# 250 W redundant power supply module

**Who needs it**
- Makers of industrial computers that may not stop. Two modules share a cage. When one fails, the other carries the computer while a technician swaps the dead one.

**What it must do**
- Supply 5 V 25 A, 12 V 16 A, 3.3 V 15 A, -5 V and -12 V 0.5 A, and 5 V standby 2 A; 250 W in total, and at most 28 A on 5 V and 3.3 V together.
- A failed module must not pull the shared rails down, and must show that it has failed.
- Run from 100 to 240 V through a standard computer cord (IEC 60320 C13), within IEC 61000-3-2, and ride through 16 ms without mains.
- Run continuously in 40 °C air. The cabinet's air is behind the bay, the aisle in front.

**Cage (fixed)**
- Guides for a case 78 wide and 41 high; mouth 82 x 42 for the first 25 mm.
- Case rear 199 mm behind the cage's front face.
- Socket for a 1.6 mm card edge, 67.5 wide, 2 x 25 contacts at 2.54; card middle 4.8 above the case's underside, end at 207.5 mm.
- Floor key: needs a slot 5 wide and 8 deep, 10.5 right of centre.
- M3 retaining screw in the front face, 44.8 right of centre, 28 up.

**Limits**
- The socket parts at up to 80 N; the grip bears 150 N.
- Apart from plugging and unplugging the module and its cord, nothing worked by hand takes more than 5 N.
- At rest, at most 30 mm in front of the cage, cord aside.
- At most 1.2 kg.
- No 12 mm test finger reaches a blade or live part.
- Creepage from mains to outputs at least 6.4 mm.

**Business**
- 20,000 a year, at a works cost of €60 or less.
- We are a sheet-metal and electronics shop. Our largest press is 80 t, and there is no money for moulding tools.

# The design

**What the cage and the load settle**

The cage fixes the case at 78 x 41 mm. Its rear lies 199 mm behind the cage's front face. I let the front stand 12 mm out of the cage, so the body is 211 long. The hard cases are full load at 100 V mains, with 25 A on 5 V, and a 150 N pull on the grip. I budget 66 W of loss, an efficiency of 250/316 = 79%.

**A dead module must not drag the rails down**

Each main rail leaves through its own isolating device. Transistors with controllers would lose little: 25 A through 2 mΩ is 1.3 W. Schottky diodes lose 9 W on the 5 V rail, but need no control. The €60 aim decides for diodes, and the cooling has to pay for them. The -5 V, -12 V and standby rails are shared too; their diodes aren't in the model yet and must be added.

**Mains in front, low voltage behind**

The cord enters at the front and the card edge leaves at the rear. Splitting the board lengthwise would bring mains to the socket, because the edge takes 67.5 of the 78 mm width. So the barrier runs across the board, 124 mm behind the front face. The main transformer straddles it with its pin rows 26 mm apart.

A boost stage shapes the mains current and charges a 180 µF capacitor to 385 V. The forward converter runs down to 260 V. That gives ½ x 180 µF x (385² - 260²) = 7.3 J, or 23 ms at 316 W.

The price of this layout is that the fan's and lamp's leads must cross the mains half. They run in a 4 kV sleeve, laid in a trough of the input heat sink.

**A 40 mm fan in a 41 mm case**

Carrying off 66 W at a 20 K rise takes 66/(1.2 x 1005 x 20) = 2.7 l/s. A 40 x 40 x 20 fan gives 5.7 l/s free. A 30 mm fan has about half the area, so I keep the 40.

It doesn't fit under a closed skin: 40 plus two 1.5 mm sheets is 43. The front cap is therefore open above and below the fan, and has wings only at its sides. Strips on the bulkhead roof the gap behind the fan.

The mains inlet stands upright. Its flange then takes 24 mm and the fan 40, which leaves 12 of the 76 mm flat face for the lamp and leads. Lying down, it would leave 5.

Air enters a rear grille of sixty 4.8 mm squares, passes the sinks and leaves through the fan into the aisle. Slots in the left wall and the cover let in more beside the standby transformer.

**Getting heat to the air and the skin**

Four sinks of extruded 6063 carry the power devices. The rectifier sink takes 18 W. The wall sink takes the isolating diodes' 12 W and is screwed flat to the left wall, so the case helps. Extrusions suit 20,000 a year: each section needs its own die, but then the bar is only sawn, drilled and tapped.

The cover has three recesses 1.5 mm deep. Two bear directly on sinks. The front one presses a 1 mm gap pad to 0.8 on the input sink.

**A grip that folds**

A fixed bow of 6 mm rod with 20 mm of finger room would stand 12 + 26 = 38 mm in front of the cage, over the limit of 30. I use a bail of 6 mm steel rod that hangs in front of the fan. At rest it reaches 12 + 12.7 = 24.7 mm. Raised, it leaves an opening 26 mm wide, which is room for one finger.

The bail turns on 2 mm rivets in two slotted posts, which replace the upper two fan screws. Its eyes have 0.3 mm of play on either side, so it drops by its own weight: 0.18 N, 21 mm from the rivets, turns it with 3.8 N mm, and loose rivets rub with less than 0.1. Wave washers beside the eyes would keep it raised after use, 56.7 mm in front of the cage.

**The pull's way into the base**

The pull runs from posts and lock nuts through the fan frame into the cap. Four screws pass it to the bulkhead, and six more to the base. The pull lies 36.5 mm above the underside, so the upper two cap screws take most of it: 150 x 36.5/41/2 = 67 N each.

The cap's face worries me more. Each post pulls 75 N, 5 mm from where the nearest wing's bend starts, which makes 375 N mm. If only 10 mm of the sheet carries it, the stress in 1 mm sheet would be 375/(10/6) = 225 N/mm², about this steel's yield. The cap is therefore 1.5 mm thick, which gives 375/(10 x 1.5²/6) = 100 N/mm². That makes it 81 wide in the 82 mm mouth, and the inlet is the kind that snaps into 1.5 mm.

The bulkhead is weaker. Its right-hand cap screws pull 75 N, 16 mm inside the bends of its ears, which are 23.4 mm high together: 75 x 16/(23.4/6) = 308 N/mm², over the yield. These screws must move toward the ears, or the sheet be thicker.

**Sheet that slides in a cage**

Base and cover are 0.8 mm galvanised steel. At 1.5 mm they would add about 0.25 kg and break the mass limit. A channel with a lid beats a closed tube, because the board and its sinks drop in from above.

All 18 case screws are flush M3 with 120° heads. Their countersink is 0.58 mm deep; a 90° one would need 1.0, more than the 0.8 mm sheet has. Twelve find their thread in collars drawn from the sheet, six in the heat sinks.

Progressive dies make the sheet parts, which asks for one thickness in each part and 1 mm bend radii. The base's outline is about 670 mm, so cutting it takes 670 x 0.8 x 350 = 190 kN, or 19 t, well inside the 80 t press. Side tab and bulkhead are 1 mm steel and the cap is 1.5 mm, all nickel-plated. The fan guard is pierced in the cap, so there is no separate guard or moulded bezel. With it the cap has about 1230 mm to cut, which takes 1230 x 1.5 x 350 = 646 kN, or 66 t. Its punches therefore stand at two heights, so that the press never takes all of it at once.

Posts are cold-headed. The bail is bent, milled flat at its ends and drilled. Two die-cut polycarbonate films insulate the floor and cover.

**Bought parts**

Fan, inlet, lamp, semiconductors, magnetics, capacitor, standoffs, pin strips, screws, nuts, rivets and washers are bought.

**Order of assembly**

1. Press three standoffs into the base and lay the lower film.
2. Screw the devices to their sinks, set everything on the main board, screw the sinks' feet, then solder.
3. Lower the board. Screw the wall sink to the wall first, then the board to its seats, where 3.7 mm holes let it float until then.
4. Screw in the bulkhead.
5. Build the cap with inlet, lamp, fan, posts and bail.
6. Hold the cap aside and screw on the earth lug; its lead is the longest, so it parts last. Then fasten the cap, lay the sleeve and plug in the leads.
7. Fit the pad and cover, then the side screws and sink screws.

**Check**

- Fit in the cage: met. The case is 78 x 41. The cap, 81 x 41, goes 33 - 12 = 21 mm into the 82 x 42 mouth, which is 25 deep. The card edge ends at 207.5 with its middle 4.8 up, the slot is 5 x 8, 10.5 right of centre, and the tab hole is 44.8 right and 28 up.
- 250 W on all rails from 100 to 240 V: to be tested.
- Isolation of a failed module, and the lamp: to be tested, once the small rails have their diodes.
- IEC 61000-3-2: to be tested.
- 16 ms ride-through: to be tested. I calculate 23 ms, or 18 with a capacitor 20% low.
- 40 °C air: to be tested. Air should leave at about 60 °C.
- 150 N on the grip: not met yet. The bulkhead is the weak spot, with 308 N/mm² against a yield of about 225; it must be changed, then tested. The cap's face beside the posts has 100, and the load also passes through the fan's plastic frame.
- Under 5 N to unfold: to be tested; the bail's weight asks for 3.8/32 = 0.12 N at the bow.
- 30 mm in front of the cage: to be tested. It is 24.7 with the bail folded and 25 with it thrown right over. Raised, the bail stands 56.7 in front, over the limit, but its weight turns it down with 3.8 N mm. Whether it swings freely enough on its set rivets, and whether it then rattles, has to be tried.
- 1.2 kg: estimated at 1.0, to be weighed.
- Test finger: met. Every air opening is under 5 mm across its narrow side, the gap round the card edge is 5.7 high, and the inlet fills its cut-out.
- 6.4 mm creepage: to be tested. The board's copper is to keep 7 mm.
- €60: not costed. The diodes, the pierced guard and the extruded sinks serve it.

One trade-off remains: the diodes cost efficiency. One fault is open: if the retaining screw is forgotten, a 150 N pull will bend the side tab where its foot begins, 6.3 mm from the screw: 150 x 6.3/(10/6) = 567 N/mm². The tab must be thicker; 2 mm would give 150 x 6.8/(10 x 2²/6) = 153.

design.py (build123d, millimetres) builds the pieces and their assembly, and ends with product, the parts list, where each made piece names the folder of its shop programs. Its other words: bodies: what moves as one, the first standing still; joins: how the copies of a body hold; joints: a tree, each at 0 in the pose drawn; stops: copies that meet at the end of a range; cables: drawn only; order: each copy with the way it comes from, and how far; show: about six seconds of the product at work; part_of: the larger machine; yearly: how many are made in a year; spec: the ratings, loads, sizes and flows of such a product; tools: tool points with their payload. Part 1 of 2:

FILE: design.py
"""250 W redundant power supply module. x across, y from the front face to the rear, z up."""
import math
from build123d import *


# Case
WIDTH, LENGTH, HEIGHT = 78, 211, 41
CASE_T, FRONT_T, CAP_T, BEND_R = 0.8, 1, 1.5, 1  # base and cover; side tab and bulkhead; front cap
INSIDE = WIDTH / 2 - CASE_T  # inner face of a side wall
PLAY = 0.1  # between sheets that slide over each other
COVER_X, EAR_X = INSIDE - PLAY, INSIDE - CASE_T - 3 * PLAY  # outer faces of the cover's flanges and of the ears behind them
CAP_DEPTH, SEAM = 33, 0.2
CASE_FRONT = CAP_DEPTH + SEAM
TONGUE_Y = (112, 131)
RELIEF, RELIEF_X = 2, 35.6
FLANGE_Z = 31  # lower edge of the cover's side flanges
CORNER_Y = 41  # the cover's flat front corner ends here
RECESS_L, RECESS_W, RECESS_R, RECESS_DEPTH = 57.5, 15.5, 3, 1.5  # walls at 45 degrees without blends
RECESSES = [(-25.3, 75.5), (-25.3, 166.7), (25.3, 166.7)]
VENT_L, VENT_W, VENT_X, VENT_Z, VENT_Y = 20, 3.2, -21.7, 17, (124, 130)
PEEP_AT, PEEP_D = (20, 117.5), 2.2
GRILLE_HOLE, GRILLE_PITCH, GRILLE_COUNT, GRILLE_Z, GRILLE_FOOT = 4.8, 6.1, (12, 5), 22.7, 6.5  # rear face
SEAT_HOLE, SEAT_SHANK, SEAT_D, SEAT_HEAD, SEAT_H = 5.4, 5.49, 5.35, 6.4, 4  # self-clinching standoffs as board seats
SEATS = [(-30.5, 41), (28, 72), (31.5, 203)]  # the wall sink carries the board's fourth corner
NOTCH_X, NOTCH_L = (8, 13), 8  # in the floor's rear edge: the cage's key stops a module that is upside down
FILM = 0.25

# Screws: M3, countersunk flush so that the case slides into its cage
M3, CLEAR, HEAD_D, CONE, CSK_HOLE, COLLAR_H = 3, 3.4, 5.6, 120, 3.6, 1
M4 = 4  # the earth screw
PAN_HEADS = {M3: (HEAD_D, 2.4), M4: (8, 3.1)}  # ISO 7045
SPINE_X = 23.5
RECESS_SCREWS = [(SPINE_X, 178), (SPINE_X, 157), (-SPINE_X, 162)]
SWITCH_SCREW = (SPINE_X, 125.5)
WING_SCREWS = [(-32.3, 26.5), (19.3, 26.5)]
COVER_SCREWS = [(side, y, 34.5) for side, y in ((-1, 41), (-1, 204), (1, 49), (1, 204))]  # side, y, z
FRONT_SCREWS, REAR_SCREWS = COVER_SCREWS[::2], COVER_SCREWS[1::2]  # the front ones pass through the cover into the bulkhead
BULKHEAD_SCREWS = [(side, 39.5, z) for side in (-1, 1) for z in (10.5, 22)]
WALL_SINK_SCREWS = [(-1, 173.5, 16), (-1, 181.5, 16)]

# Front
MID = HEIGHT / 2
FAN_X, FAN_S, FAN_T, FAN_P = -6.5, 40, 20, 32  # fan 40 seat
FAN_HOLE, FAN_FLANGE, FAN_LAND, FAN_BORE, FAN_HUB, FAN_ARM, FAN_BLADES = 3.5, 3, 12.5, 37.4, 22, 2.5, 7
FAN_GAP, STRIP_W, STRIP_GAP = 0.4, 38, 0.6
LIP_SLIT = 1  # the bulkhead's strip is slit from its lower lips, not joggled to them
GUARD_RINGS, SPOKE = [(8, 12.3), (13.9, 18.8)], 2
INLET_X, INLET_CUT, INLET_FLANGE, INLET_BEHIND = 25.5, (27.5, 20), (31, 24, 3.5), 16  # IEC 60320 C14
INLET_PINS = [(-7, -2), (7, -2), (0, 2)]  # live, neutral, earth
WASHER_T, LUG_T, LUG_L, LUG_D, LUG_HOLE = 1, 0.8, 16, 8, 4.3  # earth terminal
SPADE, SPADE_L, SLEEVE_L = (0.8, 4.8), 7, 8.5  # the inlet's solder tabs and their sleeves
LAMP_AT = (-32, 32)
TAB_Y, TAB_Z, TAB_OUT, TAB_HOLE = 11, (23, 33), 8, 4.3
TAB_FOOT = 14  # welded to the inside of the cap
EAR_Y, SIDE_EAR_Y, SIDE_EAR_Z, UPPER_EAR_Z = 22, 44, (7, 25), (31.5, 36.9)
WINDOW_X, WINDOW_Z, GROMMET_Z, EARTH_AT = (-29.5, 26), (5.5, 35.5), (12, 27), (31, 32)
POST_D, POST_L, POST_CHAMFER, PIVOT = 6, 12, 0.6, 9.7
SLOT_W, SLOT_FLOOR, FLAT_T = 2.4, 6, 1.8  # the header's largest slot, and an eye loose enough in it for the bail to drop
SHANK_L, RIVET_D, RIVET_HOLE = 26.5, 2, 2.1
POST_Z, POST_X = MID + FAN_P / 2, (FAN_X - FAN_P / 2, FAN_X + FAN_P / 2)
ROD_D, BAIL_TIP, BAIL_CHAMFER, FLAT_L = 6, 2.8, 1.8, 7.3
BAIL_REACH, BAIL_R = FAN_P, 9  # folded, the bow lands on the lower fan screws
SWING = (-10, 192)  # from the fan screws to the slots' floors

# Boards
BOARD_T, BOARD_W, BOARD_Y = 1.6, 74, (35, 209.5)
BOARD_Z = SEAT_H
BOARD_TOP = BOARD_Z + BOARD_T
SEAT_CLEAR, FOOT_CLEAR = 3.7, 3.2  # the board floats on its seats until the wall sink is screwed fast
FINGER_PITCH, FINGER_COUNT, KEY_AT, KEY_W, EDGE_W, EDGE_Y = 2.54, 26, 20, 1.6, 67.5, 219.5  # card edge, the maker's own
FINGER_X = [(i - (FINGER_COUNT - 1) / 2) * FINGER_PITCH for i in range(FINGER_COUNT)]
BARRIER_Y = 124  # mains in front of it, low voltage behind
PIN_PITCH, PIN_HOLE, PIN_COLUMNS, CARD_ROW, CARD_FOOT = 2.54, 1, 5, 4, 2
CARDS = {  # x of the back, y of the middle, length, height, y of the headers
    "Control board": (35, 88, 28, 30, (90,)),
    "Monitor board": (-18, 176, 66, 26, (150, 202)),
}
FAN_PLUG, LAMP_PLUG, PLUG_PITCH = 149, 158, 2  # y on the monitor board's top edge; three pins and two
MAINS_PLUG, MAINS_PITCH = (28.3, 42), 7.92  # JST VH
LEAD_D, LEAD_16A, LEAD_25A, LEAD_PLAY = 1.2, 2, 2.5, 0.3
LEAD_OUT = 1.2  # all leads are cropped to this after soldering

# Heat sinks
SPINE, FIN_T, FIN_X, FIN_PITCH, FINS, FOOT_DEPTH, TAP_DEPTH = 5, 1.9, 36, 5.2, 6, 7.2, 6
SINK_H = HEIGHT - CASE_T - RECESS_DEPTH - BOARD_TOP
WALL_PLATE, WALL_ROOF, WALL_REACH = 6, 5, 19
DEVICE_Z = 3.5 * FIN_PITCH + FIN_T / 2  # the devices' screws come out between two fins
LEDGE_Z, SENSOR_Z = DEVICE_Z + 7, 14
DEVICE_T, DEVICE_LEADS, MAINS_LEADS = 5, 3.7, 6.7  # on the mains side the leads are cranked out: 5.6 of creepage from pad to earthed sink
RAIL_FACE, MAINS_FACE = SPINE_X - SPINE / 2, 24
RAIL_Y, INPUT_Y, SWITCH_Y = (155, 171.5, 188), (58, 77.8, 94.5), 113.5  # 3.3 V, 5 V and 12 V cross the board side by side
PAD_SIZE, PAD_GAP = (9, 50, 1), 0.8  # gap pad between the input sink and the cover
INPUT_ENDS, RAIL_ENDS = (47, 103), (146.5, 196.5)
SINKS = {  # side, x of the face, y of the ends, height, y of the devices, of the foot screws and of the cover screws
    "Input sink": (-1, MAINS_FACE, INPUT_ENDS, SINK_H - PAD_GAP, INPUT_Y, (52, 81.5), ()),
    "Switch sink": (1, MAINS_FACE, (105, 134.5), SINK_H + RECESS_DEPTH, (SWITCH_Y,), (123, 131), (SWITCH_SCREW[1],)),
    "Rectifier sink": (1, RAIL_FACE, RAIL_ENDS, SINK_H, RAIL_Y, (163.2, 179.8), [y for x, y in RECESS_SCREWS if x > 0]),
}
SINK_FEET = [(side * (face + SPINE / 2), y) for side, face, *_, feet, _ in SINKS.values() for y in feet]  # the first one earths the input sink
WALL_FEET = [(3.5 - INSIDE, y) for y in (157, 186)]

# The fan's and the lamp's leads cross the mains half in a sleeve, which lies in a trough of the input sink
LOOM_D, LOOM_BORE, TROUGH_W, TROUGH_T = 4.4, 3.4, 4.5, 1.4
LOOM_X, LOOM_Z = TROUGH_W / 2 - MAINS_FACE, BOARD_TOP + LEDGE_Z + TROUGH_T + TROUGH_W / 2
LOOM_WAY = [(28, 29), (36, 29), (44, LOOM_Z), (134, LOOM_Z)]  # y, z

# Leads of the power parts in their own coordinates (x, y, diameter), in the order of their numbers
RAIL_PINS, MAINS_PINS = ([(x, y, LEAD_D) for y in (-5.45, 0, 5.45)] for x in (DEVICE_LEADS, MAINS_LEADS))  # TO-247
BRIDGE_PINS = [(MAINS_LEADS, y, LEAD_D) for y in (7.62, 2.54, -2.54, -7.62)]
MAIN_PINS = [(x, -13, LEAD_D) for x in (-12.5, -5, 5, 12.5)] + [(x, 13, LEAD_16A) for x in (-12.5, -7.5, -2.5, 2.5, 7.5, 12.5)]
STANDBY_PINS = [(x, -6.5, LEAD_D) for x in (-6.5, -3.5, 1.5, 6.5)] + [(x, 6.5, LEAD_D) for x in (-5, 5)]
FILTER_PINS = [(x, y, LEAD_D) for x, y in ((3, 7.5), (-3, 7.5), (-3, -7.5), (3, -7.5))]
OUTPUT_PINS = [(x, y, d) for y, d in ((-8.5, LEAD_25A), (8.5, LEAD_16A)) for x in (6, -6)] + [(x, 0, LEAD_D) for x in (6, 0, -6)]
CHOKE_PINS, REACTOR_PINS = [(x, 0, LEAD_16A) for x in (3.5, -3.5)], [(0, y, LEAD_16A) for y in (-4.5, 1.5)]
BOOST_PINS, BULK_PINS = [(5, -8, LEAD_D), (-5, 0, LEAD_D)], [(0, y, 1) for y in (6.25, -6.25)]
SENSOR_PINS = [(x, -2, 0.6) for x in (-1.25, 1.25)]
RECTIFIERS, ISOLATORS = ("Rectifier-1", "5 V rectifier", "Rectifier-2"), ("Isolating diode-1", "5 V isolating diode", "Isolating diode-2")
DEVICES = {  # x of the sink's face, y, turn, leads
    "Bridge": (-MAINS_FACE, INPUT_Y[0], 0, BRIDGE_PINS),
    "Boost switch": (-MAINS_FACE, INPUT_Y[1], 0, MAINS_PINS),
    "Boost diode": (-MAINS_FACE, INPUT_Y[2], 0, MAINS_PINS),
    "Main switch": (MAINS_FACE, SWITCH_Y, 180, MAINS_PINS),
    **{name: (RAIL_FACE, y, 180, RAIL_PINS) for name, y in zip(RECTIFIERS, RAIL_Y)},
    **{name: (WALL_PLATE - INSIDE, y, 0, RAIL_PINS) for name, y in zip(ISOLATORS, RAIL_Y)},
}
STANDING = {
    "Filter choke-1": (10, 47.5, 0, FILTER_PINS),
    "Filter choke-2": (-8, 47.5, 0, FILTER_PINS),
    "Boost choke": (-6, 79, 0, BOOST_PINS),
    "Bulk capacitor": (14.5, 88.5, 0, BULK_PINS),
    "Main transformer": (-1.3, BARRIER_Y, 0, MAIN_PINS),
    "Standby transformer": (-27.5, BARRIER_Y, 0, STANDBY_PINS),
    "Saturable reactor": (10, 149.5, 0, REACTOR_PINS),
    "Low rail choke": (1, RAIL_Y[0], 0, CHOKE_PINS),
    "Output choke": (5, 180, 0, OUTPUT_PINS),
}
POWER_PARTS = DEVICES | STANDING | {"Thermistor": (SPINE_X, RAIL_ENDS[0], 0, SENSOR_PINS)}

X, Y, Z = Vector(1, 0, 0), Vector(0, 1, 0), Vector(0, 0, 1)
UP = (Align.CENTER, Align.CENTER, Align.MIN)
DOWN = (Align.CENTER, Align.CENTER, Align.MAX)


def span(u, v, r=0, mode=Mode.ADD):
    """A rectangle in the open sketch, between two u and two v."""
    with Locations((sum(u) / 2, sum(v) / 2)):
        size = abs(u[1] - u[0]), abs(v[1] - v[0])
        RectangleRounded(*size, r, mode=mode) if r else Rectangle(*size, mode=mode)


def fold(start, end, one, other, t):
    """A quarter bend about the line from start to end; its outside faces the two directions."""
    along = Vector(end) - Vector(start)
    with BuildPart() as bend:
        with BuildSketch(Plane(start, one, one.cross(other))):
            Circle(BEND_R + t)
            Circle(BEND_R, mode=Mode.SUBTRACT)
            span((0, 5), (0, 5), mode=Mode.INTERSECT)
        extrude(amount=along.length, dir=along.normalized())
    return bend.part


def facing(at, way):
    return Plane(at, z_dir=way).location


def on_walls(screws, x=WIDTH / 2):
    return [facing((side * x, y, z), side * X) for side, y, z in screws]


def on_wings(depth=0):
    return [facing((x, y, MID + up * (MID - depth)), up * Z) for up in (1, -1) for x, y in WING_SCREWS]


def under_seats():
    return [facing((x, y, 0), -Z) for x, y in SEATS]


def countersink(t, hole=CSK_HOLE, d=HEAD_D):
    """What a countersink takes out of a sheet whose face is z = 0."""
    with BuildPart() as cut:
        Cone(hole / 2, d / 2, (d - hole) / 2 / math.tan(math.radians(CONE / 2)), align=DOWN)
        Cylinder(hole / 2, t, align=DOWN)
    return cut.part


def tapped_collars(places, t, d=M3):
    """Draws collars in the open part, behind the sheet whose face lies at each place."""
    with Locations(*places):
        Cylinder((d + t) / 2, t + COLLAR_H, align=DOWN)
        Cylinder(d / 2, t + COLLAR_H, align=DOWN, mode=Mode.SUBTRACT)


def recess():
    """The hollow of one of the cover's recesses, under z = 0."""
    with BuildPart() as hollow:
        with BuildSketch(Plane.XY.offset(-RECESS_DEPTH)):
            RectangleRounded(RECESS_W, RECESS_L, RECESS_R)
        with BuildSketch():
            RectangleRounded(RECESS_W + 2 * RECESS_DEPTH, RECESS_L + 2 * RECESS_DEPTH, RECESS_R + RECESS_DEPTH)
        loft()
    return hollow.part


def make_base():
    knee = BEND_R + CASE_T
    flat = WIDTH / 2 - knee
    with BuildPart() as base:
        with BuildSketch():
            span((-flat, flat), (CASE_FRONT, LENGTH))
            span(NOTCH_X, (LENGTH - NOTCH_L, LENGTH + NOTCH_L), 1, Mode.SUBTRACT)
        extrude(amount=CASE_T)
        with Locations(*under_seats()):
            add(countersink(CASE_T, SEAT_HOLE, SEAT_HEAD), mode=Mode.SUBTRACT)
        for side in (-1, 1):
            add(fold((side * flat, CASE_FRONT, knee), (side * flat, LENGTH, knee), side * X, -Z, CASE_T))
            with BuildSketch(Plane.YZ.offset(side * INSIDE)) as wall:
                span((CASE_FRONT, LENGTH), (knee, HEIGHT))
                fillet(wall.vertices().group_by(Axis.Y)[-1], 0.8)
                span((TONGUE_Y[0] - SEAM, TONGUE_Y[1] + SEAM), (HEIGHT - CASE_T, HEIGHT + 1), 0.4, Mode.SUBTRACT)
                if side < 0:
                    with Locations(*[(y, VENT_Z) for y in VENT_Y]):
                        SlotOverall(VENT_L, VENT_W, rotation=90, mode=Mode.SUBTRACT)
            extrude(amount=side * CASE_T)
        with Locations(*on_walls(COVER_SCREWS + BULKHEAD_SCREWS + WALL_SINK_SCREWS)):
            add(countersink(CASE_T), mode=Mode.SUBTRACT)
    return base.part


def make_cover():
    knee = BEND_R + CASE_T
    flat, rear, z = COVER_X - knee, LENGTH - knee, HEIGHT - knee
    before, behind = TONGUE_Y[0] - RELIEF, TONGUE_Y[1] + RELIEF
    flanges = [(-1, CASE_FRONT, before), (1, CORNER_Y + RELIEF, before), (-1, behind, rear - 1), (1, behind, rear - 1)]
    reliefs = [(side, y) for side in (-1, 1) for y in (before, TONGUE_Y[1])] + [(1, CORNER_Y)]
    with BuildPart() as cover:
        with BuildSketch(Plane.XY.offset(HEIGHT)):
            span((-flat, flat), (CASE_FRONT, rear))
            span((-WIDTH / 2, WIDTH / 2), TONGUE_Y, 0.5)
            span((0, INSIDE - SEAM), (CASE_FRONT, CORNER_Y), 1.5)
            for side, y in reliefs:
                with Locations((side * (RELIEF_X + 3), y + RELIEF / 2)):
                    SlotOverall(6, RELIEF, mode=Mode.SUBTRACT)
            with Locations(*[(VENT_X, y) for y in VENT_Y]):
                SlotOverall(VENT_L, VENT_W, mode=Mode.SUBTRACT)
            with Locations(PEEP_AT):
                Circle(PEEP_D / 2, mode=Mode.SUBTRACT)
        extrude(amount=-CASE_T)
        for side, y0, y1 in flanges:
            add(fold((side * flat, y0, z), (side * flat, y1, z), side * X, Z, CASE_T))
            with BuildSketch(Plane.YZ.offset(side * COVER_X)) as flange:
                span((y0, y1), (FLANGE_Z, z))
                fillet(flange.vertices().group_by(Axis.Y)[0], 1)
            extrude(amount=-side * CASE_T)
        add(fold((-flat, rear, z), (flat, rear, z), Y, Z, CASE_T))
        with BuildSketch(Plane.XZ.offset(-LENGTH)):
            span((-flat, flat), (z - 3, z))
            span((SEAM - INSIDE, INSIDE - SEAM), (GRILLE_FOOT, z - 0.5), 1)
            with Locations((0, GRILLE_Z)), GridLocations(GRILLE_PITCH, GRILLE_PITCH, *GRILLE_COUNT):
                RectangleRounded(GRILLE_HOLE, GRILLE_HOLE, 0.5, mode=Mode.SUBTRACT)
        extrude(amount=CASE_T)
        with Locations(*[(x, y, HEIGHT - CASE_T) for x, y in RECESSES]):
            add(recess())
        with Locations(*[(x, y, HEIGHT) for x, y in RECESSES]):
            add(recess(), mode=Mode.SUBTRACT)
        with Locations(*[(x, y, HEIGHT - RECESS_DEPTH) for x, y in RECESS_SCREWS], (*SWITCH_SCREW, HEIGHT)):
            add(countersink(CASE_T), mode=Mode.SUBTRACT)
        with Locations(*on_walls(FRONT_SCREWS, COVER_X)):
            Cylinder(CLEAR / 2, CASE_T, align=DOWN, mode=Mode.SUBTRACT)
        tapped_collars(on_walls(REAR_SCREWS, COVER_X), CASE_T)
    return cover.part


def make_front_cap():
    knee = BEND_R + CAP_T
    outside = WIDTH / 2 + CAP_T
    flat, rise = outside - knee, MID - knee
    wings = [(-1, FAN_X - FAN_S / 2 - FAN_GAP), (1, FAN_X + FAN_S / 2 + FAN_GAP)]
    with BuildPart() as cap:
        with BuildSketch(Plane.XZ):
            with Locations((FAN_X, MID)):
                for inner, outer in reversed(GUARD_RINGS):
                    Circle(outer)
                    Circle(inner, mode=Mode.SUBTRACT)
                for turn in (45, -45):
                    Rectangle(FAN_S, SPOKE, rotation=turn, mode=Mode.SUBTRACT)
        guard = extrude(amount=-CAP_T, mode=Mode.PRIVATE)
        with BuildSketch(Plane.XZ):
            span((-flat, flat), (knee, HEIGHT - knee))
            span((wings[0][1] + CAP_T, wings[1][1] - CAP_T), (0, HEIGHT), 0.5)
            with Locations((FAN_X, MID)), GridLocations(FAN_P, FAN_P, 2, 2):
                Circle(CLEAR / 2, mode=Mode.SUBTRACT)
            with Locations((INLET_X, MID)):
                RectangleRounded(*INLET_CUT, 1, rotation=90, mode=Mode.SUBTRACT)
            with Locations(LAMP_AT):
                Circle(3.1 / 2, mode=Mode.SUBTRACT)
        extrude(amount=-CAP_T)
        add(guard, mode=Mode.SUBTRACT)
        for side, edge in wings:
            for up in (-1, 1):
                add(fold((edge + side * 0.6, knee, MID + up * rise), (side * (flat - 0.5), knee, MID + up * rise), -Y, up * Z, CAP_T))
                with BuildSketch(Plane.XY.offset(MID + up * MID)):
                    span((edge + side * 0.6, side * (flat - 0.5)), (knee, knee + 3))
                    span((edge, side * outside), (knee + 0.1, CAP_DEPTH), 1.2)
                extrude(amount=-up * CAP_T)
            add(fold((side * flat, knee, knee + 0.5), (side * flat, knee, HEIGHT - knee - 0.5), -Y, side * X, CAP_T))
            with BuildSketch(Plane.YZ.offset(side * outside)):
                span((knee, knee + 3), (knee + 0.5, HEIGHT - knee - 0.5))
                span((knee + 0.1, CAP_DEPTH), (CAP_T + SEAM, HEIGHT - CAP_T - SEAM), 1.2)
                if side > 0:  # the side tab comes out through this slot
                    span((TAB_Y - SEAM, TAB_Y + knee), (TAB_Z[0] - SEAM, TAB_Z[1] + SEAM), 0.3, Mode.SUBTRACT)
            extrude(amount=-side * CAP_T)
        with Locations(*on_wings()):
            add(countersink(CAP_T), mode=Mode.SUBTRACT)
    return cap.part


def make_side_tab():
    """Takes the cage's retaining screw."""
    outside, root = WIDTH / 2 + CAP_T, TAB_Y + BEND_R + FRONT_T
    bend_x = WIDTH / 2 + BEND_R
    with BuildPart() as tab:
        with BuildSketch(Plane.XZ.offset(-TAB_Y)) as lug:
            span((bend_x, outside + TAB_OUT), TAB_Z)
            fillet(lug.vertices().group_by(Axis.X)[-1], 1.5)
            with Locations((outside + TAB_HOLE, sum(TAB_Z) / 2)):
                Circle(CLEAR / 2, mode=Mode.SUBTRACT)
        extrude(amount=-FRONT_T)
        add(fold((bend_x, root, TAB_Z[0]), (bend_x, root, TAB_Z[1]), -X, -Y, FRONT_T))
        with BuildSketch(Plane.YZ.offset(WIDTH / 2)) as foot:
            span((root, TAB_Y + TAB_FOOT), TAB_Z)
            fillet(foot.vertices().group_by(Axis.X)[-1], 1.5)
        extrude(amount=-FRONT_T)
    return tab.part

def make_bulkhead():
    """Joins cap and case."""
    knee = BEND_R + FRONT_T
    half, y, root = EAR_X - knee, CAP_DEPTH - knee, CAP_DEPTH + BEND_R
    strip = (FAN_X - STRIP_W / 2, FAN_X + STRIP_W / 2)
    lips = [(strip, 0, CAP_T + FAN_T + STRIP_GAP), *[(x, CAP_T + PLAY, EAR_Y) for x in ((-half, strip[0] - LIP_SLIT), (strip[1] + LIP_SLIT, half))]]
    ears = [ear for side, screw_y, _ in FRONT_SCREWS  # side, outer face, z from and to, end
            for ear in ((side, INSIDE, SIDE_EAR_Z, SIDE_EAR_Y), (side, EAR_X, UPPER_EAR_Z, screw_y + 4))]
    with BuildPart() as bulkhead:
        with BuildSketch(Plane.XZ.offset(-CAP_DEPTH)):
            for x, depth, _ in lips:
                span(x, (depth + knee, HEIGHT - depth - knee))
            span((-half, half), (HEIGHT - UPPER_EAR_Z[1], UPPER_EAR_Z[1]))
            for side, face, z, _ in ears:
                span((0, side * (face - knee)), z)
            span(WINDOW_X, WINDOW_Z, 6, Mode.SUBTRACT)
        extrude(amount=FRONT_T)
        for up in (-1, 1):
            for x, depth, front in lips:
                z = MID + up * (MID - depth - knee)
                add(fold((x[0], y, z), (x[1], y, z), Y, up * Z, FRONT_T))
                with BuildSketch(Plane.XY.offset(z + up * knee)) as lip:
                    span(x, (front, y))
                    fillet(lip.vertices().group_by(Axis.Y)[0], 1)
                extrude(amount=-up * FRONT_T)
        for side, face, z, end in ears:
            add(fold((side * (face - knee), root, z[0]), (side * (face - knee), root, z[1]), -Y, side * X, FRONT_T))
            with BuildSketch(Plane.YZ.offset(side * face)) as ear:
                span((root, end), z)
                fillet(ear.vertices().group_by(Axis.X)[-1], 1.5)
            extrude(amount=-side * FRONT_T)
        tapped_collars(bulkhead_collars(), FRONT_T)
        tapped_collars([earth_point()], FRONT_T, M4)
    return bulkhead.part


def bulkhead_collars():
    return on_wings(CAP_T + PLAY) + on_walls(BULKHEAD_SCREWS, INSIDE) + on_walls(FRONT_SCREWS, EAR_X)


def earth_point(out=0):
    return Plane((EARTH_AT[0], CAP_DEPTH - FRONT_T - out, EARTH_AT[1]), -Z, -Y).location


def make_post():
    """Head along +z, M3 shank along -z."""
    with BuildPart() as post:
        Cylinder(POST_D / 2, POST_L, align=UP)
        chamfer(post.edges().sort_by(Axis.Z)[-1], POST_CHAMFER)
        Cylinder(M3 / 2, SHANK_L, align=DOWN)
        chamfer(post.edges().sort_by(Axis.Z)[0], 0.3)
        with Locations((0, 0, SLOT_FLOOR)):
            Box(POST_D, SLOT_W, POST_L, align=UP, mode=Mode.SUBTRACT)
        with Locations((0, 0, PIVOT)):
            Cylinder(RIVET_HOLE / 2, POST_D, rotation=(90, 0, 0), mode=Mode.SUBTRACT)
    return post.part


def make_handle():
    """Turns about the x axis and hangs toward -z. Its bow is."""
    half = FAN_P / 2
    with BuildPart() as handle:
        with BuildLine(Plane.XZ):
            FilletPolyline((-half, BAIL_TIP), (-half, -BAIL_REACH), (half, -BAIL_REACH), (half, BAIL_TIP), radius=BAIL_R)
        with BuildSketch(Plane.XY.offset(BAIL_TIP)), Locations((-half, 0)):
            Circle(ROD_D / 2)
        sweep()
        chamfer(handle.edges().group_by(Axis.Z)[-1], BAIL_CHAMFER)
        with Locations((0, 0, BAIL_TIP)), GridLocations(FAN_P, 1, 2, 1), GridLocations(FLAT_T + ROD_D, 1, 2, 1):
            Box(ROD_D, 2 * ROD_D, FLAT_L, align=DOWN, mode=Mode.SUBTRACT)
        Cylinder(RIVET_HOLE / 2, 2 * FAN_P, rotation=(0, 90, 0), mode=Mode.SUBTRACT)
    return handle.part


def finned_profile(name):
    side, face, _, height, *_ = SINKS[name]
    with BuildSketch() as profile:
        span((side * face, side * (face + SPINE)), (0, height))
        for i in range(1, FINS + 1):
            z = min(i * FIN_PITCH, height - FIN_T)
            span((side * face, side * FIN_X), (z, height if i == FINS else z + FIN_T))
        if name == "Switch sink":  # a ledge takes the cover's screw
            span((RAIL_FACE, face), (LEDGE_Z, height))
        if name == "Input sink":
            span((-face, TROUGH_W + TROUGH_T - face), (LEDGE_Z, height - 1))
            with Locations((LOOM_X, LOOM_Z - BOARD_TOP + TROUGH_W / 2)):
                SlotCenterToCenter(TROUGH_W, TROUGH_W, rotation=90, mode=Mode.SUBTRACT)
        fillet([v for v in profile.vertices() if abs(v.Y + BOARD_TOP - LOOM_Z) > 0.01], 0.5)
    return profile.sketch


def wall_profile():
    step = FLANGE_Z - BOARD_TOP - 0.5  # clears the cover's flange
    with BuildSketch() as profile:
        span((-INSIDE, WALL_PLATE - INSIDE), (0, step))
        span((1.3 - INSIDE, WALL_PLATE - INSIDE), (0, SINK_H))
        span((1.3 - INSIDE, -WALL_REACH), (SINK_H - WALL_ROOF, SINK_H))
        fillet(profile.vertices(), 0.5)
    return profile.sketch


def sink_holes(name):
    """Each tapped hole: its mouth, its way in, its depth, and whether it is blind."""
    if name == "Wall sink":
        return ([((WALL_PLATE - INSIDE, y, DEVICE_Z), -X, WALL_PLATE, False) for y in RAIL_Y]
                + [((-INSIDE, y, z - BOARD_TOP), X, WALL_PLATE, False) for _, y, z in WALL_SINK_SCREWS]
                + [((x, y, SINK_H), -Z, WALL_ROOF, False) for x, y in RECESS_SCREWS if x < 0]
                + [((x, y, 0), Z, FOOT_DEPTH, True) for x, y in WALL_FEET])
    side, face, (front, _), height, devices, feet, tops = SINKS[name]
    return ([((side * face, y, DEVICE_Z), side * X, SPINE, False) for y in devices]
            + [((side * (face + SPINE / 2), y, 0), Z, FOOT_DEPTH, True) for y in feet]
            + [((SPINE_X, y, height), -Z, TAP_DEPTH, True) for y in tops]
            + [((SPINE_X, front, SENSOR_Z), Y, TAP_DEPTH, True)] * (name == "Rectifier sink"))


def sink_profile(name):
    """A sink's section, and the y of its ends."""
    return (wall_profile(), RAIL_ENDS) if name == "Wall sink" else (finned_profile(name), SINKS[name][2])


def make_sink(name):
    """Stands on z = 0, the top of the main board."""
    profile, (front, rear) = sink_profile(name)
    with BuildPart() as sink:
        with BuildSketch(Plane.XZ.offset(-rear)):
            add(profile)
        extrude(amount=rear - front)
        for at, way, depth, blind in sink_holes(name):
            with Locations(facing(at, way)):
                Cylinder(M3 / 2, depth, align=UP, mode=Mode.SUBTRACT)
                Cone(CSK_HOLE / 2, M3 / 2, (CSK_HOLE - M3) / 2, align=UP, mode=Mode.SUBTRACT)  # room for a flush screw's neck
                if blind:
                    Cylinder(1.25, depth + 1.5, align=UP, mode=Mode.SUBTRACT)
    return sink.part


def make_lower_liner():
    """Lies under the board and folds up beside its mains half."""
    knee = BEND_R + FILM
    flat, walls = INSIDE - knee, (SIDE_EAR_Y + 1, BARRIER_Y - 3)
    with BuildPart() as liner:
        with BuildSketch(Plane.XY.offset(CASE_T)):
            span((0.3 - flat, flat - 0.3), (CASE_FRONT + 0.3, RAIL_ENDS[1] + 2), 2)
            span((-flat, flat), walls)
            with Locations(*SEATS):
                Circle(SEAT_D / 2 + 0.3, mode=Mode.SUBTRACT)
        extrude(amount=FILM)
        for side in (-1, 1):
            add(fold((side * flat, walls[0], CASE_T + knee), (side * flat, walls[1], CASE_T + knee), side * X, -Z, FILM))
            with BuildSketch(Plane.YZ.offset(side * INSIDE)) as wall:
                span(walls, (CASE_T + knee, FLANGE_Z - 0.5))
                fillet(wall.vertices().group_by(Axis.Y)[-1], 2)
            extrude(amount=-side * FILM)
    return liner.part


def make_upper_liner():
    """Stuck under the cover, over the mains half."""
    with BuildPart() as liner:
        with BuildSketch() as film:
            span((-14, 35), (BOARD_Y[0], SINKS["Switch sink"][2][0] - 2))
            span((-9, 17), (BOARD_Y[0], TONGUE_Y[1]))
            fillet(film.vertices(), 2)
        extrude(amount=FILM)
    return liner.part


def lead_holes(name):
    x, y, turn, pins = POWER_PARTS[name]
    way = math.cos(math.radians(turn))
    return [(x + way * u, y + way * v, d + LEAD_PLAY) for u, v, d in pins]


def header_pins():
    """Each pin's place along the card, and its row."""
    return [((i - (PIN_COLUMNS - 1) / 2) * PIN_PITCH, row) for i in range(PIN_COLUMNS) for row in (0, 1)]


def card_holes(name, y):
    """The holes in a card for its header at y."""
    return [(CARDS[name][1] - y + u, CARD_ROW + row * PIN_PITCH, PIN_HOLE) for u, row in header_pins()]


def header_holes(name, y):
    """The holes in the main board for that header."""
    return [(CARDS[name][0] - BOARD_T - (row + 0.5) * PIN_PITCH, y - u, PIN_HOLE) for u, row in header_pins()]


def board_outline():
    with BuildSketch() as outline:
        span((-BOARD_W / 2, BOARD_W / 2), BOARD_Y)
        span((-EDGE_W / 2, EDGE_W / 2), (BOARD_Y[0], EDGE_Y))
        fillet(outline.vertices(), 1)
        with Locations((FINGER_X[KEY_AT], EDGE_Y)):
            SlotOverall(2 * (EDGE_Y - LENGTH), KEY_W, rotation=90, mode=Mode.SUBTRACT)
        with Locations(*[(x - 2, y) for x, y in WALL_FEET]):
            SlotCenterToCenter(4, FOOT_CLEAR, mode=Mode.SUBTRACT)
    return outline.sketch


def card_outline(name):
    _, _, length, height, _ = CARDS[name]
    with BuildSketch() as outline:
        span((-length / 2, length / 2), (CARD_FOOT, height), 1)
    return outline.sketch


def drilled_board(outline, holes):
    with BuildPart() as board:
        with BuildSketch():
            add(outline)
            for size in {d for *_, d in holes}:
                with Locations(*[(x, y) for x, y, d in holes if d == size]):
                    Circle(size / 2, mode=Mode.SUBTRACT)
        extrude(amount=BOARD_T)
    return board.part


def make_main_board():
    return drilled_board(board_outline(), [(*at, SEAT_CLEAR) for at in SEATS] + [(*at, FOOT_CLEAR) for at in SINK_FEET]
                         + [hole for name in POWER_PARTS for hole in lead_holes(name)]
                         + [hole for name, (*_, headers) in CARDS.items() for y in headers for hole in header_holes(name, y)])


def make_card(name):
    return drilled_board(card_outline(name), [hole for y in CARDS[name][-1] for hole in card_holes(name, y)])


# Bought parts

def make_header():
    """Angled two-row pin header, its card on z = 0."""
    with BuildPart() as header:
        with Locations((0, PIN_PITCH / 2, BOARD_T)):
            Box(PIN_COLUMNS * PIN_PITCH, PIN_PITCH, 2 * PIN_PITCH, align=UP)
        for u, row in header_pins():
            v, w = CARD_ROW + row * PIN_PITCH, BOARD_T + (row + 0.5) * PIN_PITCH
            with Locations((u, v + 0.32, w + 0.32)):
                Box(0.64, 0.64, w + 0.32 + LEAD_OUT, align=(Align.CENTER, Align.MAX, Align.MAX))
                Box(0.64, v + 0.32 + BOARD_T + LEAD_OUT, 0.64, align=(Align.CENTER, Align.MAX, Align.MAX))
    return header.part


def leads(pins, top):
    """Adds a part's leads to the open part, down through the main board."""
    for x, y, d in pins:
        with Locations((x, y, top)):
            Cylinder(d / 2, top + BOARD_T + LEAD_OUT, align=DOWN)


def make_device(pins, width=16, over_hole=6):
    """Fully moulded power semiconductor, its back on x = 0. Its leads are drawn round."""
    with BuildPart() as device:
        with BuildSketch(Plane.YZ):
            span((-width / 2, width / 2), (4.2, DEVICE_Z + over_hole), 0.8)
            with Locations((0, DEVICE_Z)):
                Circle(CLEAR / 2, mode=Mode.SUBTRACT)
        extrude(amount=DEVICE_T)
        for x, y, d in pins:
            with BuildLine(Plane.XZ.offset(-y)):
                Polyline((DEVICE_LEADS, 5), (DEVICE_LEADS, 3.4), (x, 1.2), (x, -BOARD_T - LEAD_OUT))
            with BuildSketch(Plane.XY.offset(5)), Locations((DEVICE_LEADS, y)):
                Circle(d / 2)
            sweep(transition=Transition.RIGHT)
    return device.part


def make_thermistor():
    """Potted in a ring lug, which lies against y = 0."""
    with BuildPart() as thermistor:
        with BuildSketch(Plane.XZ):
            span((-1.5, 1.5), (4, SENSOR_Z))
            with Locations((0, SENSOR_Z)):
                Circle(HEAD_D / 2)
                Circle(CLEAR / 2, mode=Mode.SUBTRACT)
        extrude(amount=LUG_T)
        with Locations((0, -2, 3)):
            Cylinder(1.9, 7, align=UP)
        leads(SENSOR_PINS, 4)
    return thermistor.part


def make_gap_pad():
    with BuildPart() as pad:
        Box(*PAD_SIZE, align=UP)
    return pad.part


def make_loom_sleeve():
    with BuildPart() as sleeve:
        with BuildLine(Plane.YZ):
            FilletPolyline(*LOOM_WAY, radius=6)
        with BuildSketch(Plane((0, *LOOM_WAY[0]), z_dir=Y)):
            Circle(LOOM_D / 2)
            Circle(LOOM_BORE / 2, mode=Mode.SUBTRACT)
        sweep()
    return sleeve.part


def make_toroid(d, width, pins):
    """Wound ring, upright on a pinned plate."""
    with BuildPart() as toroid:
        Box(width, max(0.7 * d, 2 * max(abs(y) for _, y, _ in pins) + 3), 1.5, align=UP)
        with BuildSketch(Plane.XY.offset(d / 2 + 1)) as section:
            span((-width / 2, width / 2), (d / 6, d / 2), d / 8)
        revolve(axis=Axis((0, 0, d / 2 + 1), X))
        leads(pins, 1)
    return toroid.part


def make_transformer(width, length, height, pins):
    """Ferrite frame round a taped winding, on a pinned bobbin."""
    leg = width / 8
    with BuildPart() as transformer:
        Box(width, length, 2.5, align=UP)
        with Locations((0, 0, height / 2 + 1)):
            Box(width, length, 0.42 * height)
            Box(width - 2 * leg, length - 2 * leg, 0.42 * height, mode=Mode.SUBTRACT)
            Cylinder(height / 2 - 1, length - 2 * leg, rotation=(90, 0, 0))
        leads(pins, 1)
    return transformer.part


def make_bulk_capacitor():
    with BuildPart() as can:
        Cylinder(12.5, 30, align=UP)
        fillet(can.edges().filter_by(GeomType.CIRCLE), 1)
        leads(BULK_PINS, 1)
    return can.part


def make_fan_frame():
    """Blows toward -z, past its struts."""
    with BuildPart() as frame:
        with BuildSketch():
            Circle(FAN_BORE / 2 + 1)
            for turn in (0, 90):
                Rectangle(FAN_S, FAN_LAND, rotation=turn)
                SlotCenterToCenter(FAN_P * math.sqrt(2), 6.6, rotation=turn + 45)
        extrude(amount=FAN_T)
        with BuildSketch(Plane.XY, Plane.XY.offset(FAN_T - FAN_FLANGE)):
            RectangleRounded(FAN_S, FAN_S, 3.5)
        extrude(amount=FAN_FLANGE)
        Hole(FAN_BORE / 2)
        with GridLocations(FAN_P, FAN_P, 2, 2):
            Hole(FAN_HOLE / 2)
        with BuildSketch():
            Circle(FAN_HUB / 2)
            for turn in (45, -45):
                Rectangle(FAN_S, SPOKE, rotation=turn)
        extrude(amount=FAN_ARM)
    return frame.part


def make_fan_rotor():
    low, high, tip = FAN_ARM + 0.4, FAN_T - 0.5, FAN_BORE / 2 - 0.6
    with BuildPart() as blade:
        for r, lean in ((FAN_HUB / 2 - 2, 60), (tip + 1, 48)):
            c, s = math.cos(math.radians(lean)), math.sin(math.radians(lean))
            half = 0.44 * (high - low) / s
            with BuildSketch(Plane((r, 0, (low + high) / 2), (0, c, s), X)):
                with BuildLine():
                    ThreePointArc((-half, 0), (0, 2), (half, 0))
                    ThreePointArc((half, 0), (0, 1.2), (-half, 0))
                make_face()
        loft()
        Cylinder(tip, FAN_T, align=UP, mode=Mode.INTERSECT)
    with BuildPart() as rotor:
        with Locations((0, 0, low)):
            Cylinder(FAN_HUB / 2, high - low, align=UP)
        fillet(rotor.edges().sort_by(Axis.Z)[-1], 1)
        with PolarLocations(0, FAN_BLADES):
            add(blade.part)
    return rotor.part


def make_inlet():
    """IEC 60320 C14, snap-in; the flange's back is z = 0."""
    floor = INLET_FLANGE[2] - 17
    with BuildPart() as inlet:
        with BuildSketch():
            RectangleRounded(*INLET_FLANGE[:2], 2)
        extrude(amount=INLET_FLANGE[2])
        with BuildSketch():
            RectangleRounded(INLET_CUT[0] - 0.4, INLET_CUT[1] - 0.4, 2)
        extrude(amount=-INLET_BEHIND)
        with BuildSketch(Plane.XY.offset(floor)):
            Polygon((-12.2, -8.2), (12.2, -8.2), (12.2, 3.3), (7.3, 8.2), (-7.3, 8.2), (-12.2, 3.3), align=None)
        extrude(amount=17, mode=Mode.SUBTRACT)
        for (x, y), length in zip(INLET_PINS, (12, 12, 15)):
            with Locations((x, y, floor)):
                Box(2, 4, length, align=UP)
            with Locations((x, y, -INLET_BEHIND)):
                Box(*SPADE, SPADE_L, align=DOWN)
        for side in (-1, 1):
            with BuildSketch(Plane.XZ):
                edge = INLET_CUT[0] / 2
                Polygon((side * (edge - 0.5), -CAP_T - 0.05), (side * (edge + 0.7), -CAP_T - 0.05), (side * (edge - 0.5), -8), align=None)
            extrude(amount=4, both=True)
    return inlet.part


def make_sleeve():
    """Shrunk over a tab of the inlet and the joint of its lead."""
    with BuildPart() as sleeve:
        with BuildSketch():
            RectangleRounded(3.4, SPADE[1] + 1, 0.8)
            Rectangle(*[size - 0.09 for size in SPADE], mode=Mode.SUBTRACT)
        extrude(amount=-SLEEVE_L)
        with Locations((0, 0, -4)):
            Box(2.4, SPADE[1], SLEEVE_L, align=DOWN, mode=Mode.SUBTRACT)
    return sleeve.part


def make_grommet():
    """A strip that clips over a sheet's edge, which lies along z at x = 0."""
    with BuildPart() as grommet:
        with BuildSketch():
            span((-1, 2.2), (-FRONT_T - 0.8, 0.8), 0.6)
            span((0, 3), (-FRONT_T, 0), mode=Mode.SUBTRACT)
        extrude(amount=GROMMET_Z[1] - GROMMET_Z[0])
    return grommet.part


def make_lamp():
    with BuildPart() as lamp:
        Cylinder(1.5, 3.66, align=UP)
        with Locations((0, 0, 3.66)):
            Sphere(1.5)
        Cylinder(1.9, 1, align=UP)
        with GridLocations(2.5, 1, 2, 1):
            Box(0.5, 0.5, 4, align=DOWN)
    return lamp.part


def cross_recess(top):
    """Cuts a cross recess in the open part."""
    with Locations((0, 0, top)):
        for turn in (0, 90):
            Wedge(3.2, 1.6, 0.7, 1.1, 0, 2.1, 0.7, rotation=(-90, turn, 0), align=(Align.CENTER, Align.MIN, Align.CENTER), mode=Mode.SUBTRACT)


def make_flush_screw(length):
    with BuildPart() as screw:
        Cylinder(M3 / 2, length, align=DOWN)
        chamfer(screw.edges().sort_by(Axis.Z)[0], 0.3)
        rim = HEAD_D / 2 - 0.1
        with Locations((0, 0, -0.06)):
            Cone(M3 / 2, rim, (rim - M3 / 2) / math.tan(math.radians(CONE / 2)), align=DOWN)
        Cylinder(rim, 0.06, align=DOWN)
        cross_recess(0)
    return screw.part


def make_pan_screw(length, d=M3):
    across, high = PAN_HEADS[d]
    with BuildPart() as screw:
        Cylinder(across / 2, high, align=UP)
        fillet(screw.edges().sort_by(Axis.Z)[-1], 1.3)
        Cylinder(d / 2, length, align=DOWN)
        chamfer(screw.edges().sort_by(Axis.Z)[0], 0.3)
        cross_recess(high)
    return screw.part


def make_lock_nut():
    with BuildPart() as nut:
        with BuildSketch():
            RegularPolygon(2.75, 6, major_radius=False)
        extrude(amount=2.4)
        Cylinder(2.6, 4, align=UP)
        Hole(M3 / 2)
    return nut.part


def make_standoff():
    """Pressed in from below. Its hexagon head, sunk in the sheet, is drawn as a cone, and its undercut as a tight shank."""
    with BuildPart() as standoff:
        Cylinder(SEAT_D / 2, SEAT_H, align=UP)
        Cylinder(SEAT_SHANK / 2, CASE_T, align=UP)
        Cone(SEAT_HEAD / 2, SEAT_HOLE / 2, (SEAT_HEAD - SEAT_HOLE) / 2 / math.tan(math.radians(CONE / 2)), align=UP)
        Hole(M3 / 2)
    return standoff.part


def make_rivet():
    with BuildPart() as rivet:
        Cylinder(RIVET_D / 2, POST_D, align=DOWN)
        for z, align in ((0, UP), (-POST_D, DOWN)):
            with Locations((0, 0, z)):
                Cylinder(1.75, 1.2, align=align)
        fillet(rivet.edges().filter_by(GeomType.CIRCLE).sort_by(Axis.Z)[::5], 1.1)
    return rivet.part

def make_lock_washer():
    with BuildPart() as washer:
        with BuildSketch():
            Circle(LUG_D / 2)
            Circle(LUG_HOLE / 2, mode=Mode.SUBTRACT)
            with PolarLocations(LUG_D / 2, 8):
                Rectangle(1.2, 0.7, mode=Mode.SUBTRACT)
        extrude(amount=WASHER_T)
    return washer.part

def make_earth_lug():
    with BuildPart() as lug:
        with BuildSketch():
            Circle(LUG_D / 2)
            span((0, 7), (-1.4, 1.4))
            Circle(LUG_HOLE / 2, mode=Mode.SUBTRACT)
        extrude(amount=LUG_T)
        with BuildSketch(Plane.YZ.offset(6)), Locations((0, 1.65)):
            Circle(2.15)
            Circle(0.9, mode=Mode.SUBTRACT)
        extrude(amount=LUG_L - 6)
    return lug.part


def on_board(name):
    x, y, turn, _ = POWER_PARTS[name]
    return Location((x, y, BOARD_TOP), (0, 0, turn))


def upright(x, y):
    return Plane((x, y, BOARD_TOP), -Y, -X).location


def on_headers(name):
    return [upright(CARDS[name][0], y) for y in CARDS[name][-1]]


FAN_HOLES = [(x, MID + up * FAN_P / 2) for up in (1, -1) for x in POST_X]
HINGE = (FAN_X, -PIVOT, POST_Z)
FAN_AT = (FAN_X, CAP_T, MID)
INLET_AT = Plane((INLET_X, 0, MID), Z, -Y).location

if __name__ == "__main__":
    short, long, header = make_flush_screw(4), make_flush_screw(6), make_header()
    mains_device, rail_device = make_device(MAINS_PINS), make_device(RAIL_PINS)
    post, rivet, nut, filter_choke = make_post(), make_rivet(), make_lock_nut(), make_toroid(20, 10, FILTER_PINS)
    pan = {length: make_pan_screw(length) for length in (5, 8, 10, 30)}
    assembly = Compound(children=[
        Location() * make_base(),  # Base-1
        *[Pos(x, y) * make_standoff() for x, y in SEATS],  # Standoff
        Location() * make_cover(),  # Cover-1
        Location() * make_front_cap(),  # Front cap-1
        Location() * make_side_tab(),  # Side tab-1
        Location() * make_bulkhead(),  # Bulkhead-1
        *[Plane((x, 0, POST_Z), Z, -Y).location * post for x in POST_X],  # Post
        Location(HINGE) * make_handle(),  # Handle-1
        *[facing((x + POST_D / 2, -PIVOT, POST_Z), X) * rivet for x in POST_X],  # Rivet
        Plane(FAN_AT, X, Y).location * make_fan_frame(),  # Fan frame-1
        Plane(FAN_AT, X, Y).location * make_fan_rotor(),  # Fan rotor-1
        *[facing((x, 0, z), -Y) * pan[30] for x, z in FAN_HOLES[2:]],  # Fan screw
        *[Plane((x, CAP_T + FAN_T, z), X, Y).location * nut for x, z in FAN_HOLES],  # Lock nut
        INLET_AT * make_inlet(),  # Inlet-1
        *[INLET_AT * Pos(*pin, -INLET_BEHIND) * make_sleeve() for pin in INLET_PINS[:2]],  # Sleeve
        Pos(WINDOW_X[1], CAP_DEPTH, GROMMET_Z[0]) * make_grommet(),  # Grommet-1
        Plane((LAMP_AT[0], CAP_T + 1, LAMP_AT[1]), X, -Y).location * make_lamp(),  # Lamp-1
        earth_point() * make_lock_washer(),  # Lock washer-1
        earth_point(WASHER_T) * make_earth_lug(),  # Earth lug-1
        earth_point(WASHER_T + LUG_T) * make_pan_screw(5, M4),  # Earth screw-1
        Location() * make_lower_liner(),  # Lower liner-1
        Pos(0, 0, HEIGHT - CASE_T - FILM) * make_upper_liner(),  # Upper liner-1
        Pos(0, 0, BOARD_Z) * make_main_board(),  # Main board-1
        upright(*CARDS["Control board"][:2]) * make_card("Control board"),  # Control board-1
        *[place * header for place in on_headers("Control board")],  # Control header
        upright(*CARDS["Monitor board"][:2]) * make_card("Monitor board"),  # Monitor board-1
        *[place * header for place in on_headers("Monitor board")],  # Monitor header
        Pos(0, 0, BOARD_TOP) * make_sink("Input sink"),  # Input sink-1
        Pos(0, 0, BOARD_TOP) * make_sink("Switch sink"),  # Switch sink-1
        Pos(0, 0, BOARD_TOP) * make_sink("Rectifier sink"),  # Rectifier sink-1
        Pos(0, 0, BOARD_TOP) * make_sink("Wall sink"),  # Wall sink-1
        Pos(-MAINS_FACE - PAD_SIZE[0] / 2, sum(INPUT_ENDS) / 2, BOARD_TOP + SINK_H - PAD_GAP) * make_gap_pad(),  # Gap pad-1
        Pos(LOOM_X, 0) * make_loom_sleeve(),  # Loom sleeve-1
        on_board("Bridge") * make_device(BRIDGE_PINS, 22, 4),  # Bridge-1
        on_board("Boost switch") * mains_device,  # Boost switch-1
        on_board("Boost diode") * mains_device,  # Boost diode-1
        on_board("Main switch") * mains_device,  # Main switch-1
        *[on_board(name) * rail_device for name in RECTIFIERS[::2]],  # Rectifier
        on_board("5 V rectifier") * rail_device,  # 5 V rectifier-1
        *[on_board(name) * rail_device for name in ISOLATORS[::2]],  # Isolating diode
        on_board("5 V isolating diode") * rail_device,  # 5 V isolating diode-1
        on_board("Thermistor") * make_thermistor(),  # Thermistor-1
        *[on_board(f"Filter choke-{i}") * filter_choke for i in (1, 2)],  # Filter choke
        on_board("Boost choke") * make_toroid(27, 14, BOOST_PINS),  # Boost choke-1
        on_board("Bulk capacitor") * make_bulk_capacitor(),  # Bulk capacitor-1
        on_board("Main transformer") * make_transformer(29, 31, 24, MAIN_PINS),  # Main transformer-1
        on_board("Standby transformer") * make_transformer(16, 16, 14, STANDBY_PINS),  # Standby transformer-1
        on_board("Saturable reactor") * make_toroid(12, 6, REACTOR_PINS),  # Saturable reactor-1
        on_board("Low rail choke") * make_toroid(20, 10, CHOKE_PINS),  # Low rail choke-1
        on_board("Output choke") * make_toroid(27, 15, OUTPUT_PINS),  # Output choke-1
        *[on_board(name) * facing((DEVICE_T, 0, DEVICE_Z), X) * pan[10] for name in DEVICES],  # Device screw
        on_board("Thermistor") * facing((0, -LUG_T, SENSOR_Z), -Y) * pan[5],  # Thermistor screw-1
        *[facing((x, y, BOARD_Z), -Z) * pan[8] for x, y in SINK_FEET + WALL_FEET],  # Foot screw
        *[Pos(x, y, BOARD_TOP) * pan[5] for x, y in SEATS],  # Board screw
        *[place * short for place in on_walls(BULKHEAD_SCREWS)],  # Bulkhead screw
        *[place * short for place in on_wings()],  # Cap screw
        *[place * short for place in on_walls(COVER_SCREWS)],  # Cover screw
        *[Pos(x, y, HEIGHT - RECESS_DEPTH) * long for x, y in RECESS_SCREWS],  # Sink screw
        Pos(*SWITCH_SCREW, HEIGHT) * long,  # Sink screw-4
        *[place * long for place in on_walls(WALL_SINK_SCREWS)],  # Sink screw
    ])


def copies(name, *numbers):
    return [f"{name}-{i}" for i in numbers]


def copy(name):
    return name if name[-1].isdigit() else name + "-1"


def made(name, material, finish, **more):
    return {name: {"folder": name.lower().replace(" ", "_"), "material": material, "finish": finish, **more}}


def unit(what, material, finish, grams):
    return {"bought": what, "material": material, "finish": finish, "grams": grams}


def flush_screw(length):
    thread = {"male": True, "d": M3, "pitch": 0.5, "from": [0, 0, -0.8], "to": [0, 0, -length]}
    return {**unit(f"countersunk screw M3 x {length}, 120 deg head, cross recess", "steel", "nickel", 0.3), "threads": [thread]}


def put(names, way=None, travel=40):
    return {"put": names, **({"from": list(way), "travel": travel} if way else {})}


def sink_group(sink, devices, way, *more):
    screws = copies("Device screw", *[list(DEVICES).index(name) + 1 for name in devices])
    return {"group": sink, "steps": [put([copy(sink)]), put([copy(name) for name in devices], way, 20), put(screws, way, 20), *more]}


def lead(d, colour, *points):
    return {"d": d, "finish": colour + " plastic", "through": [["case", list(at), list(way)] for at, way in points]}


def in_loom(colour, strand, start, plug_y):
    """One of the five leads that run through the sleeve to the monitor board's top edge."""
    dx, _, dz = Vector(1.05, 0, 0).rotate(Axis.Y, 72 * strand)
    (y0, low), (y1, _), (y2, high), (y3, _) = LOOM_WAY
    x, _, _, height, _ = CARDS["Monitor board"]
    inside = [((LOOM_X + dx, y, z + dz), Y) for y, z in ((y0, low), (y1 - 2, low), (y2 + 2, high), (y3, high))]
    return lead(1.2, colour, *start, *inside, ((x + 3 + dx, RAIL_ENDS[0] - 3, high + dz), Y), ((x + 2.5, plug_y, BOARD_TOP + height), -Z))


FAN_NAME = "axial fan 40 x 40 x 20, 12 V 2.4 W, 12 CFM 150 Pa, with locked-rotor signal"
INLET_TABS = [(INLET_X - v, INLET_BEHIND + 6, MID + u) for u, v in INLET_PINS]
LIVE_PIN, NEUTRAL_PIN = [(MAINS_PLUG[0], MAINS_PLUG[1] + way * MAINS_PITCH / 2, BOARD_TOP + 10) for way in (1, -1)]

product = {
    "name": "250 W redundant power supply module",
    "yearly": 20000,
    "part_of": "redundant power supply cage",
    "pieces": {
        **made("Base", "galvanised steel DX51D", "zinc steel"),
        **made("Cover", "galvanised steel DX51D", "zinc steel"),
        **made("Front cap", "steel DC01", "nickel"),
        **made("Side tab", "steel DC01", "nickel"),
        **made("Bulkhead", "steel DC01", "nickel"),
        **made("Post", "cold-heading steel C10C", "nickel", threads=[{"male": True, "d": M3, "pitch": 0.5, "from": [0, 0, -1], "to": [0, 0, -SHANK_L]}]),
        **made("Handle", "mild steel S235", "nickel"),
        **made("Lower liner", "PC V0", "black plastic", flexible=True),
        **made("Upper liner", "PC V0", "black plastic", flexible=True),
        **made("Main board", "FR4", "green plastic"),
        **made("Control board", "FR4", "green plastic"),
        **made("Monitor board", "FR4", "green plastic"),
        **made("Input sink", "aluminium 6063-T6", "aluminium"),
        **made("Switch sink", "aluminium 6063-T6", "aluminium"),
        **made("Rectifier sink", "aluminium 6063-T6", "aluminium"),
        **made("Wall sink", "aluminium 6063-T6", "aluminium"),
        "Fan frame": unit(FAN_NAME, "PBT-GF30 V0", "#2c3034 plastic", 18),
        "Fan rotor": unit(FAN_NAME, "PBT-GF30 V0", "#2c3034 plastic", 11),
        "Inlet": unit("IEC 60320 C14 appliance inlet, 10 A 250 V, snap-in, 1.5 mm panel", "PA6 V0", "black plastic", 11),
        "Lamp": {"bought": "LED 3", "finish": "green plastic"},
        "Control header": unit("right-angle board-to-board pin strip, 10 pins in two rows", "brass in PBT", "black plastic", 0.8),
        "Monitor header": unit("right-angle board-to-board pin strip, 10 pins in two rows", "brass in PBT", "black plastic", 0.8),
        # The power devices lie on a film of heat paste, which is left out
        # Watts hold for the worst case: 100 V mains, and 25 A of the full load on the 5 V rail
        "Bridge": unit("in-line bridge rectifier 600 V 8 A, 5.3 W", "epoxy", "black plastic", 4),
        "Boost switch": unit("MOSFET 600 V 20 A, TO-247 full pack, 4 W", "epoxy", "black plastic", 6),
        "Boost diode": unit("ultrafast dual diode 600 V 8 A, TO-247 full pack, 2 W", "epoxy", "black plastic", 6),
        "Main switch": unit("MOSFET 900 V 11 A, TO-247 full pack, 5 W", "epoxy", "black plastic", 6),
        "Rectifier": unit("dual Schottky diode 60 V 40 A, TO-247 full pack, 3 W", "epoxy", "black plastic", 6),
        "5 V rectifier": unit("dual Schottky diode 60 V 40 A, TO-247 full pack, 12 W", "epoxy", "black plastic", 6),
        "Isolating diode": unit("dual Schottky ORing diode 20 V 60 A, TO-247 full pack, 1.5 W", "epoxy", "black plastic", 6),
        "5 V isolating diode": unit("dual Schottky ORing diode 20 V 60 A, TO-247 full pack, 9 W", "epoxy", "black plastic", 6),
        "Thermistor": unit("NTC thermistor 100 k, B 3950, in a ring lug M3", "copper, tinned", "tin", 0.6),
        "Gap pad": unit("thermal gap pad 50 x 9 x 1, 3 W/mK, self-adhesive", "silicone", "grey rubber", 1.3),
        "Filter choke": unit("common-mode choke 2 x 4 mH 4 A, 20 x 10, 0.7 W", "ferrite and copper", "copper", 12),
        "Boost choke": unit("toroid choke 700 uH 4 A, 27 x 14, 2.5 W", "powder core and copper", "copper", 40),
        "Bulk capacitor": unit("electrolytic capacitor 180 uF 450 V, 25 x 30, wire leads, 105 C", "aluminium", "#16325c plastic", 24),
        "Main transformer": unit("forward transformer EER28, turns 88:88:9:4, reinforced insulation, core wrapped in three layers of tape, 4 W", "ferrite and copper", "yellow plastic", 58),
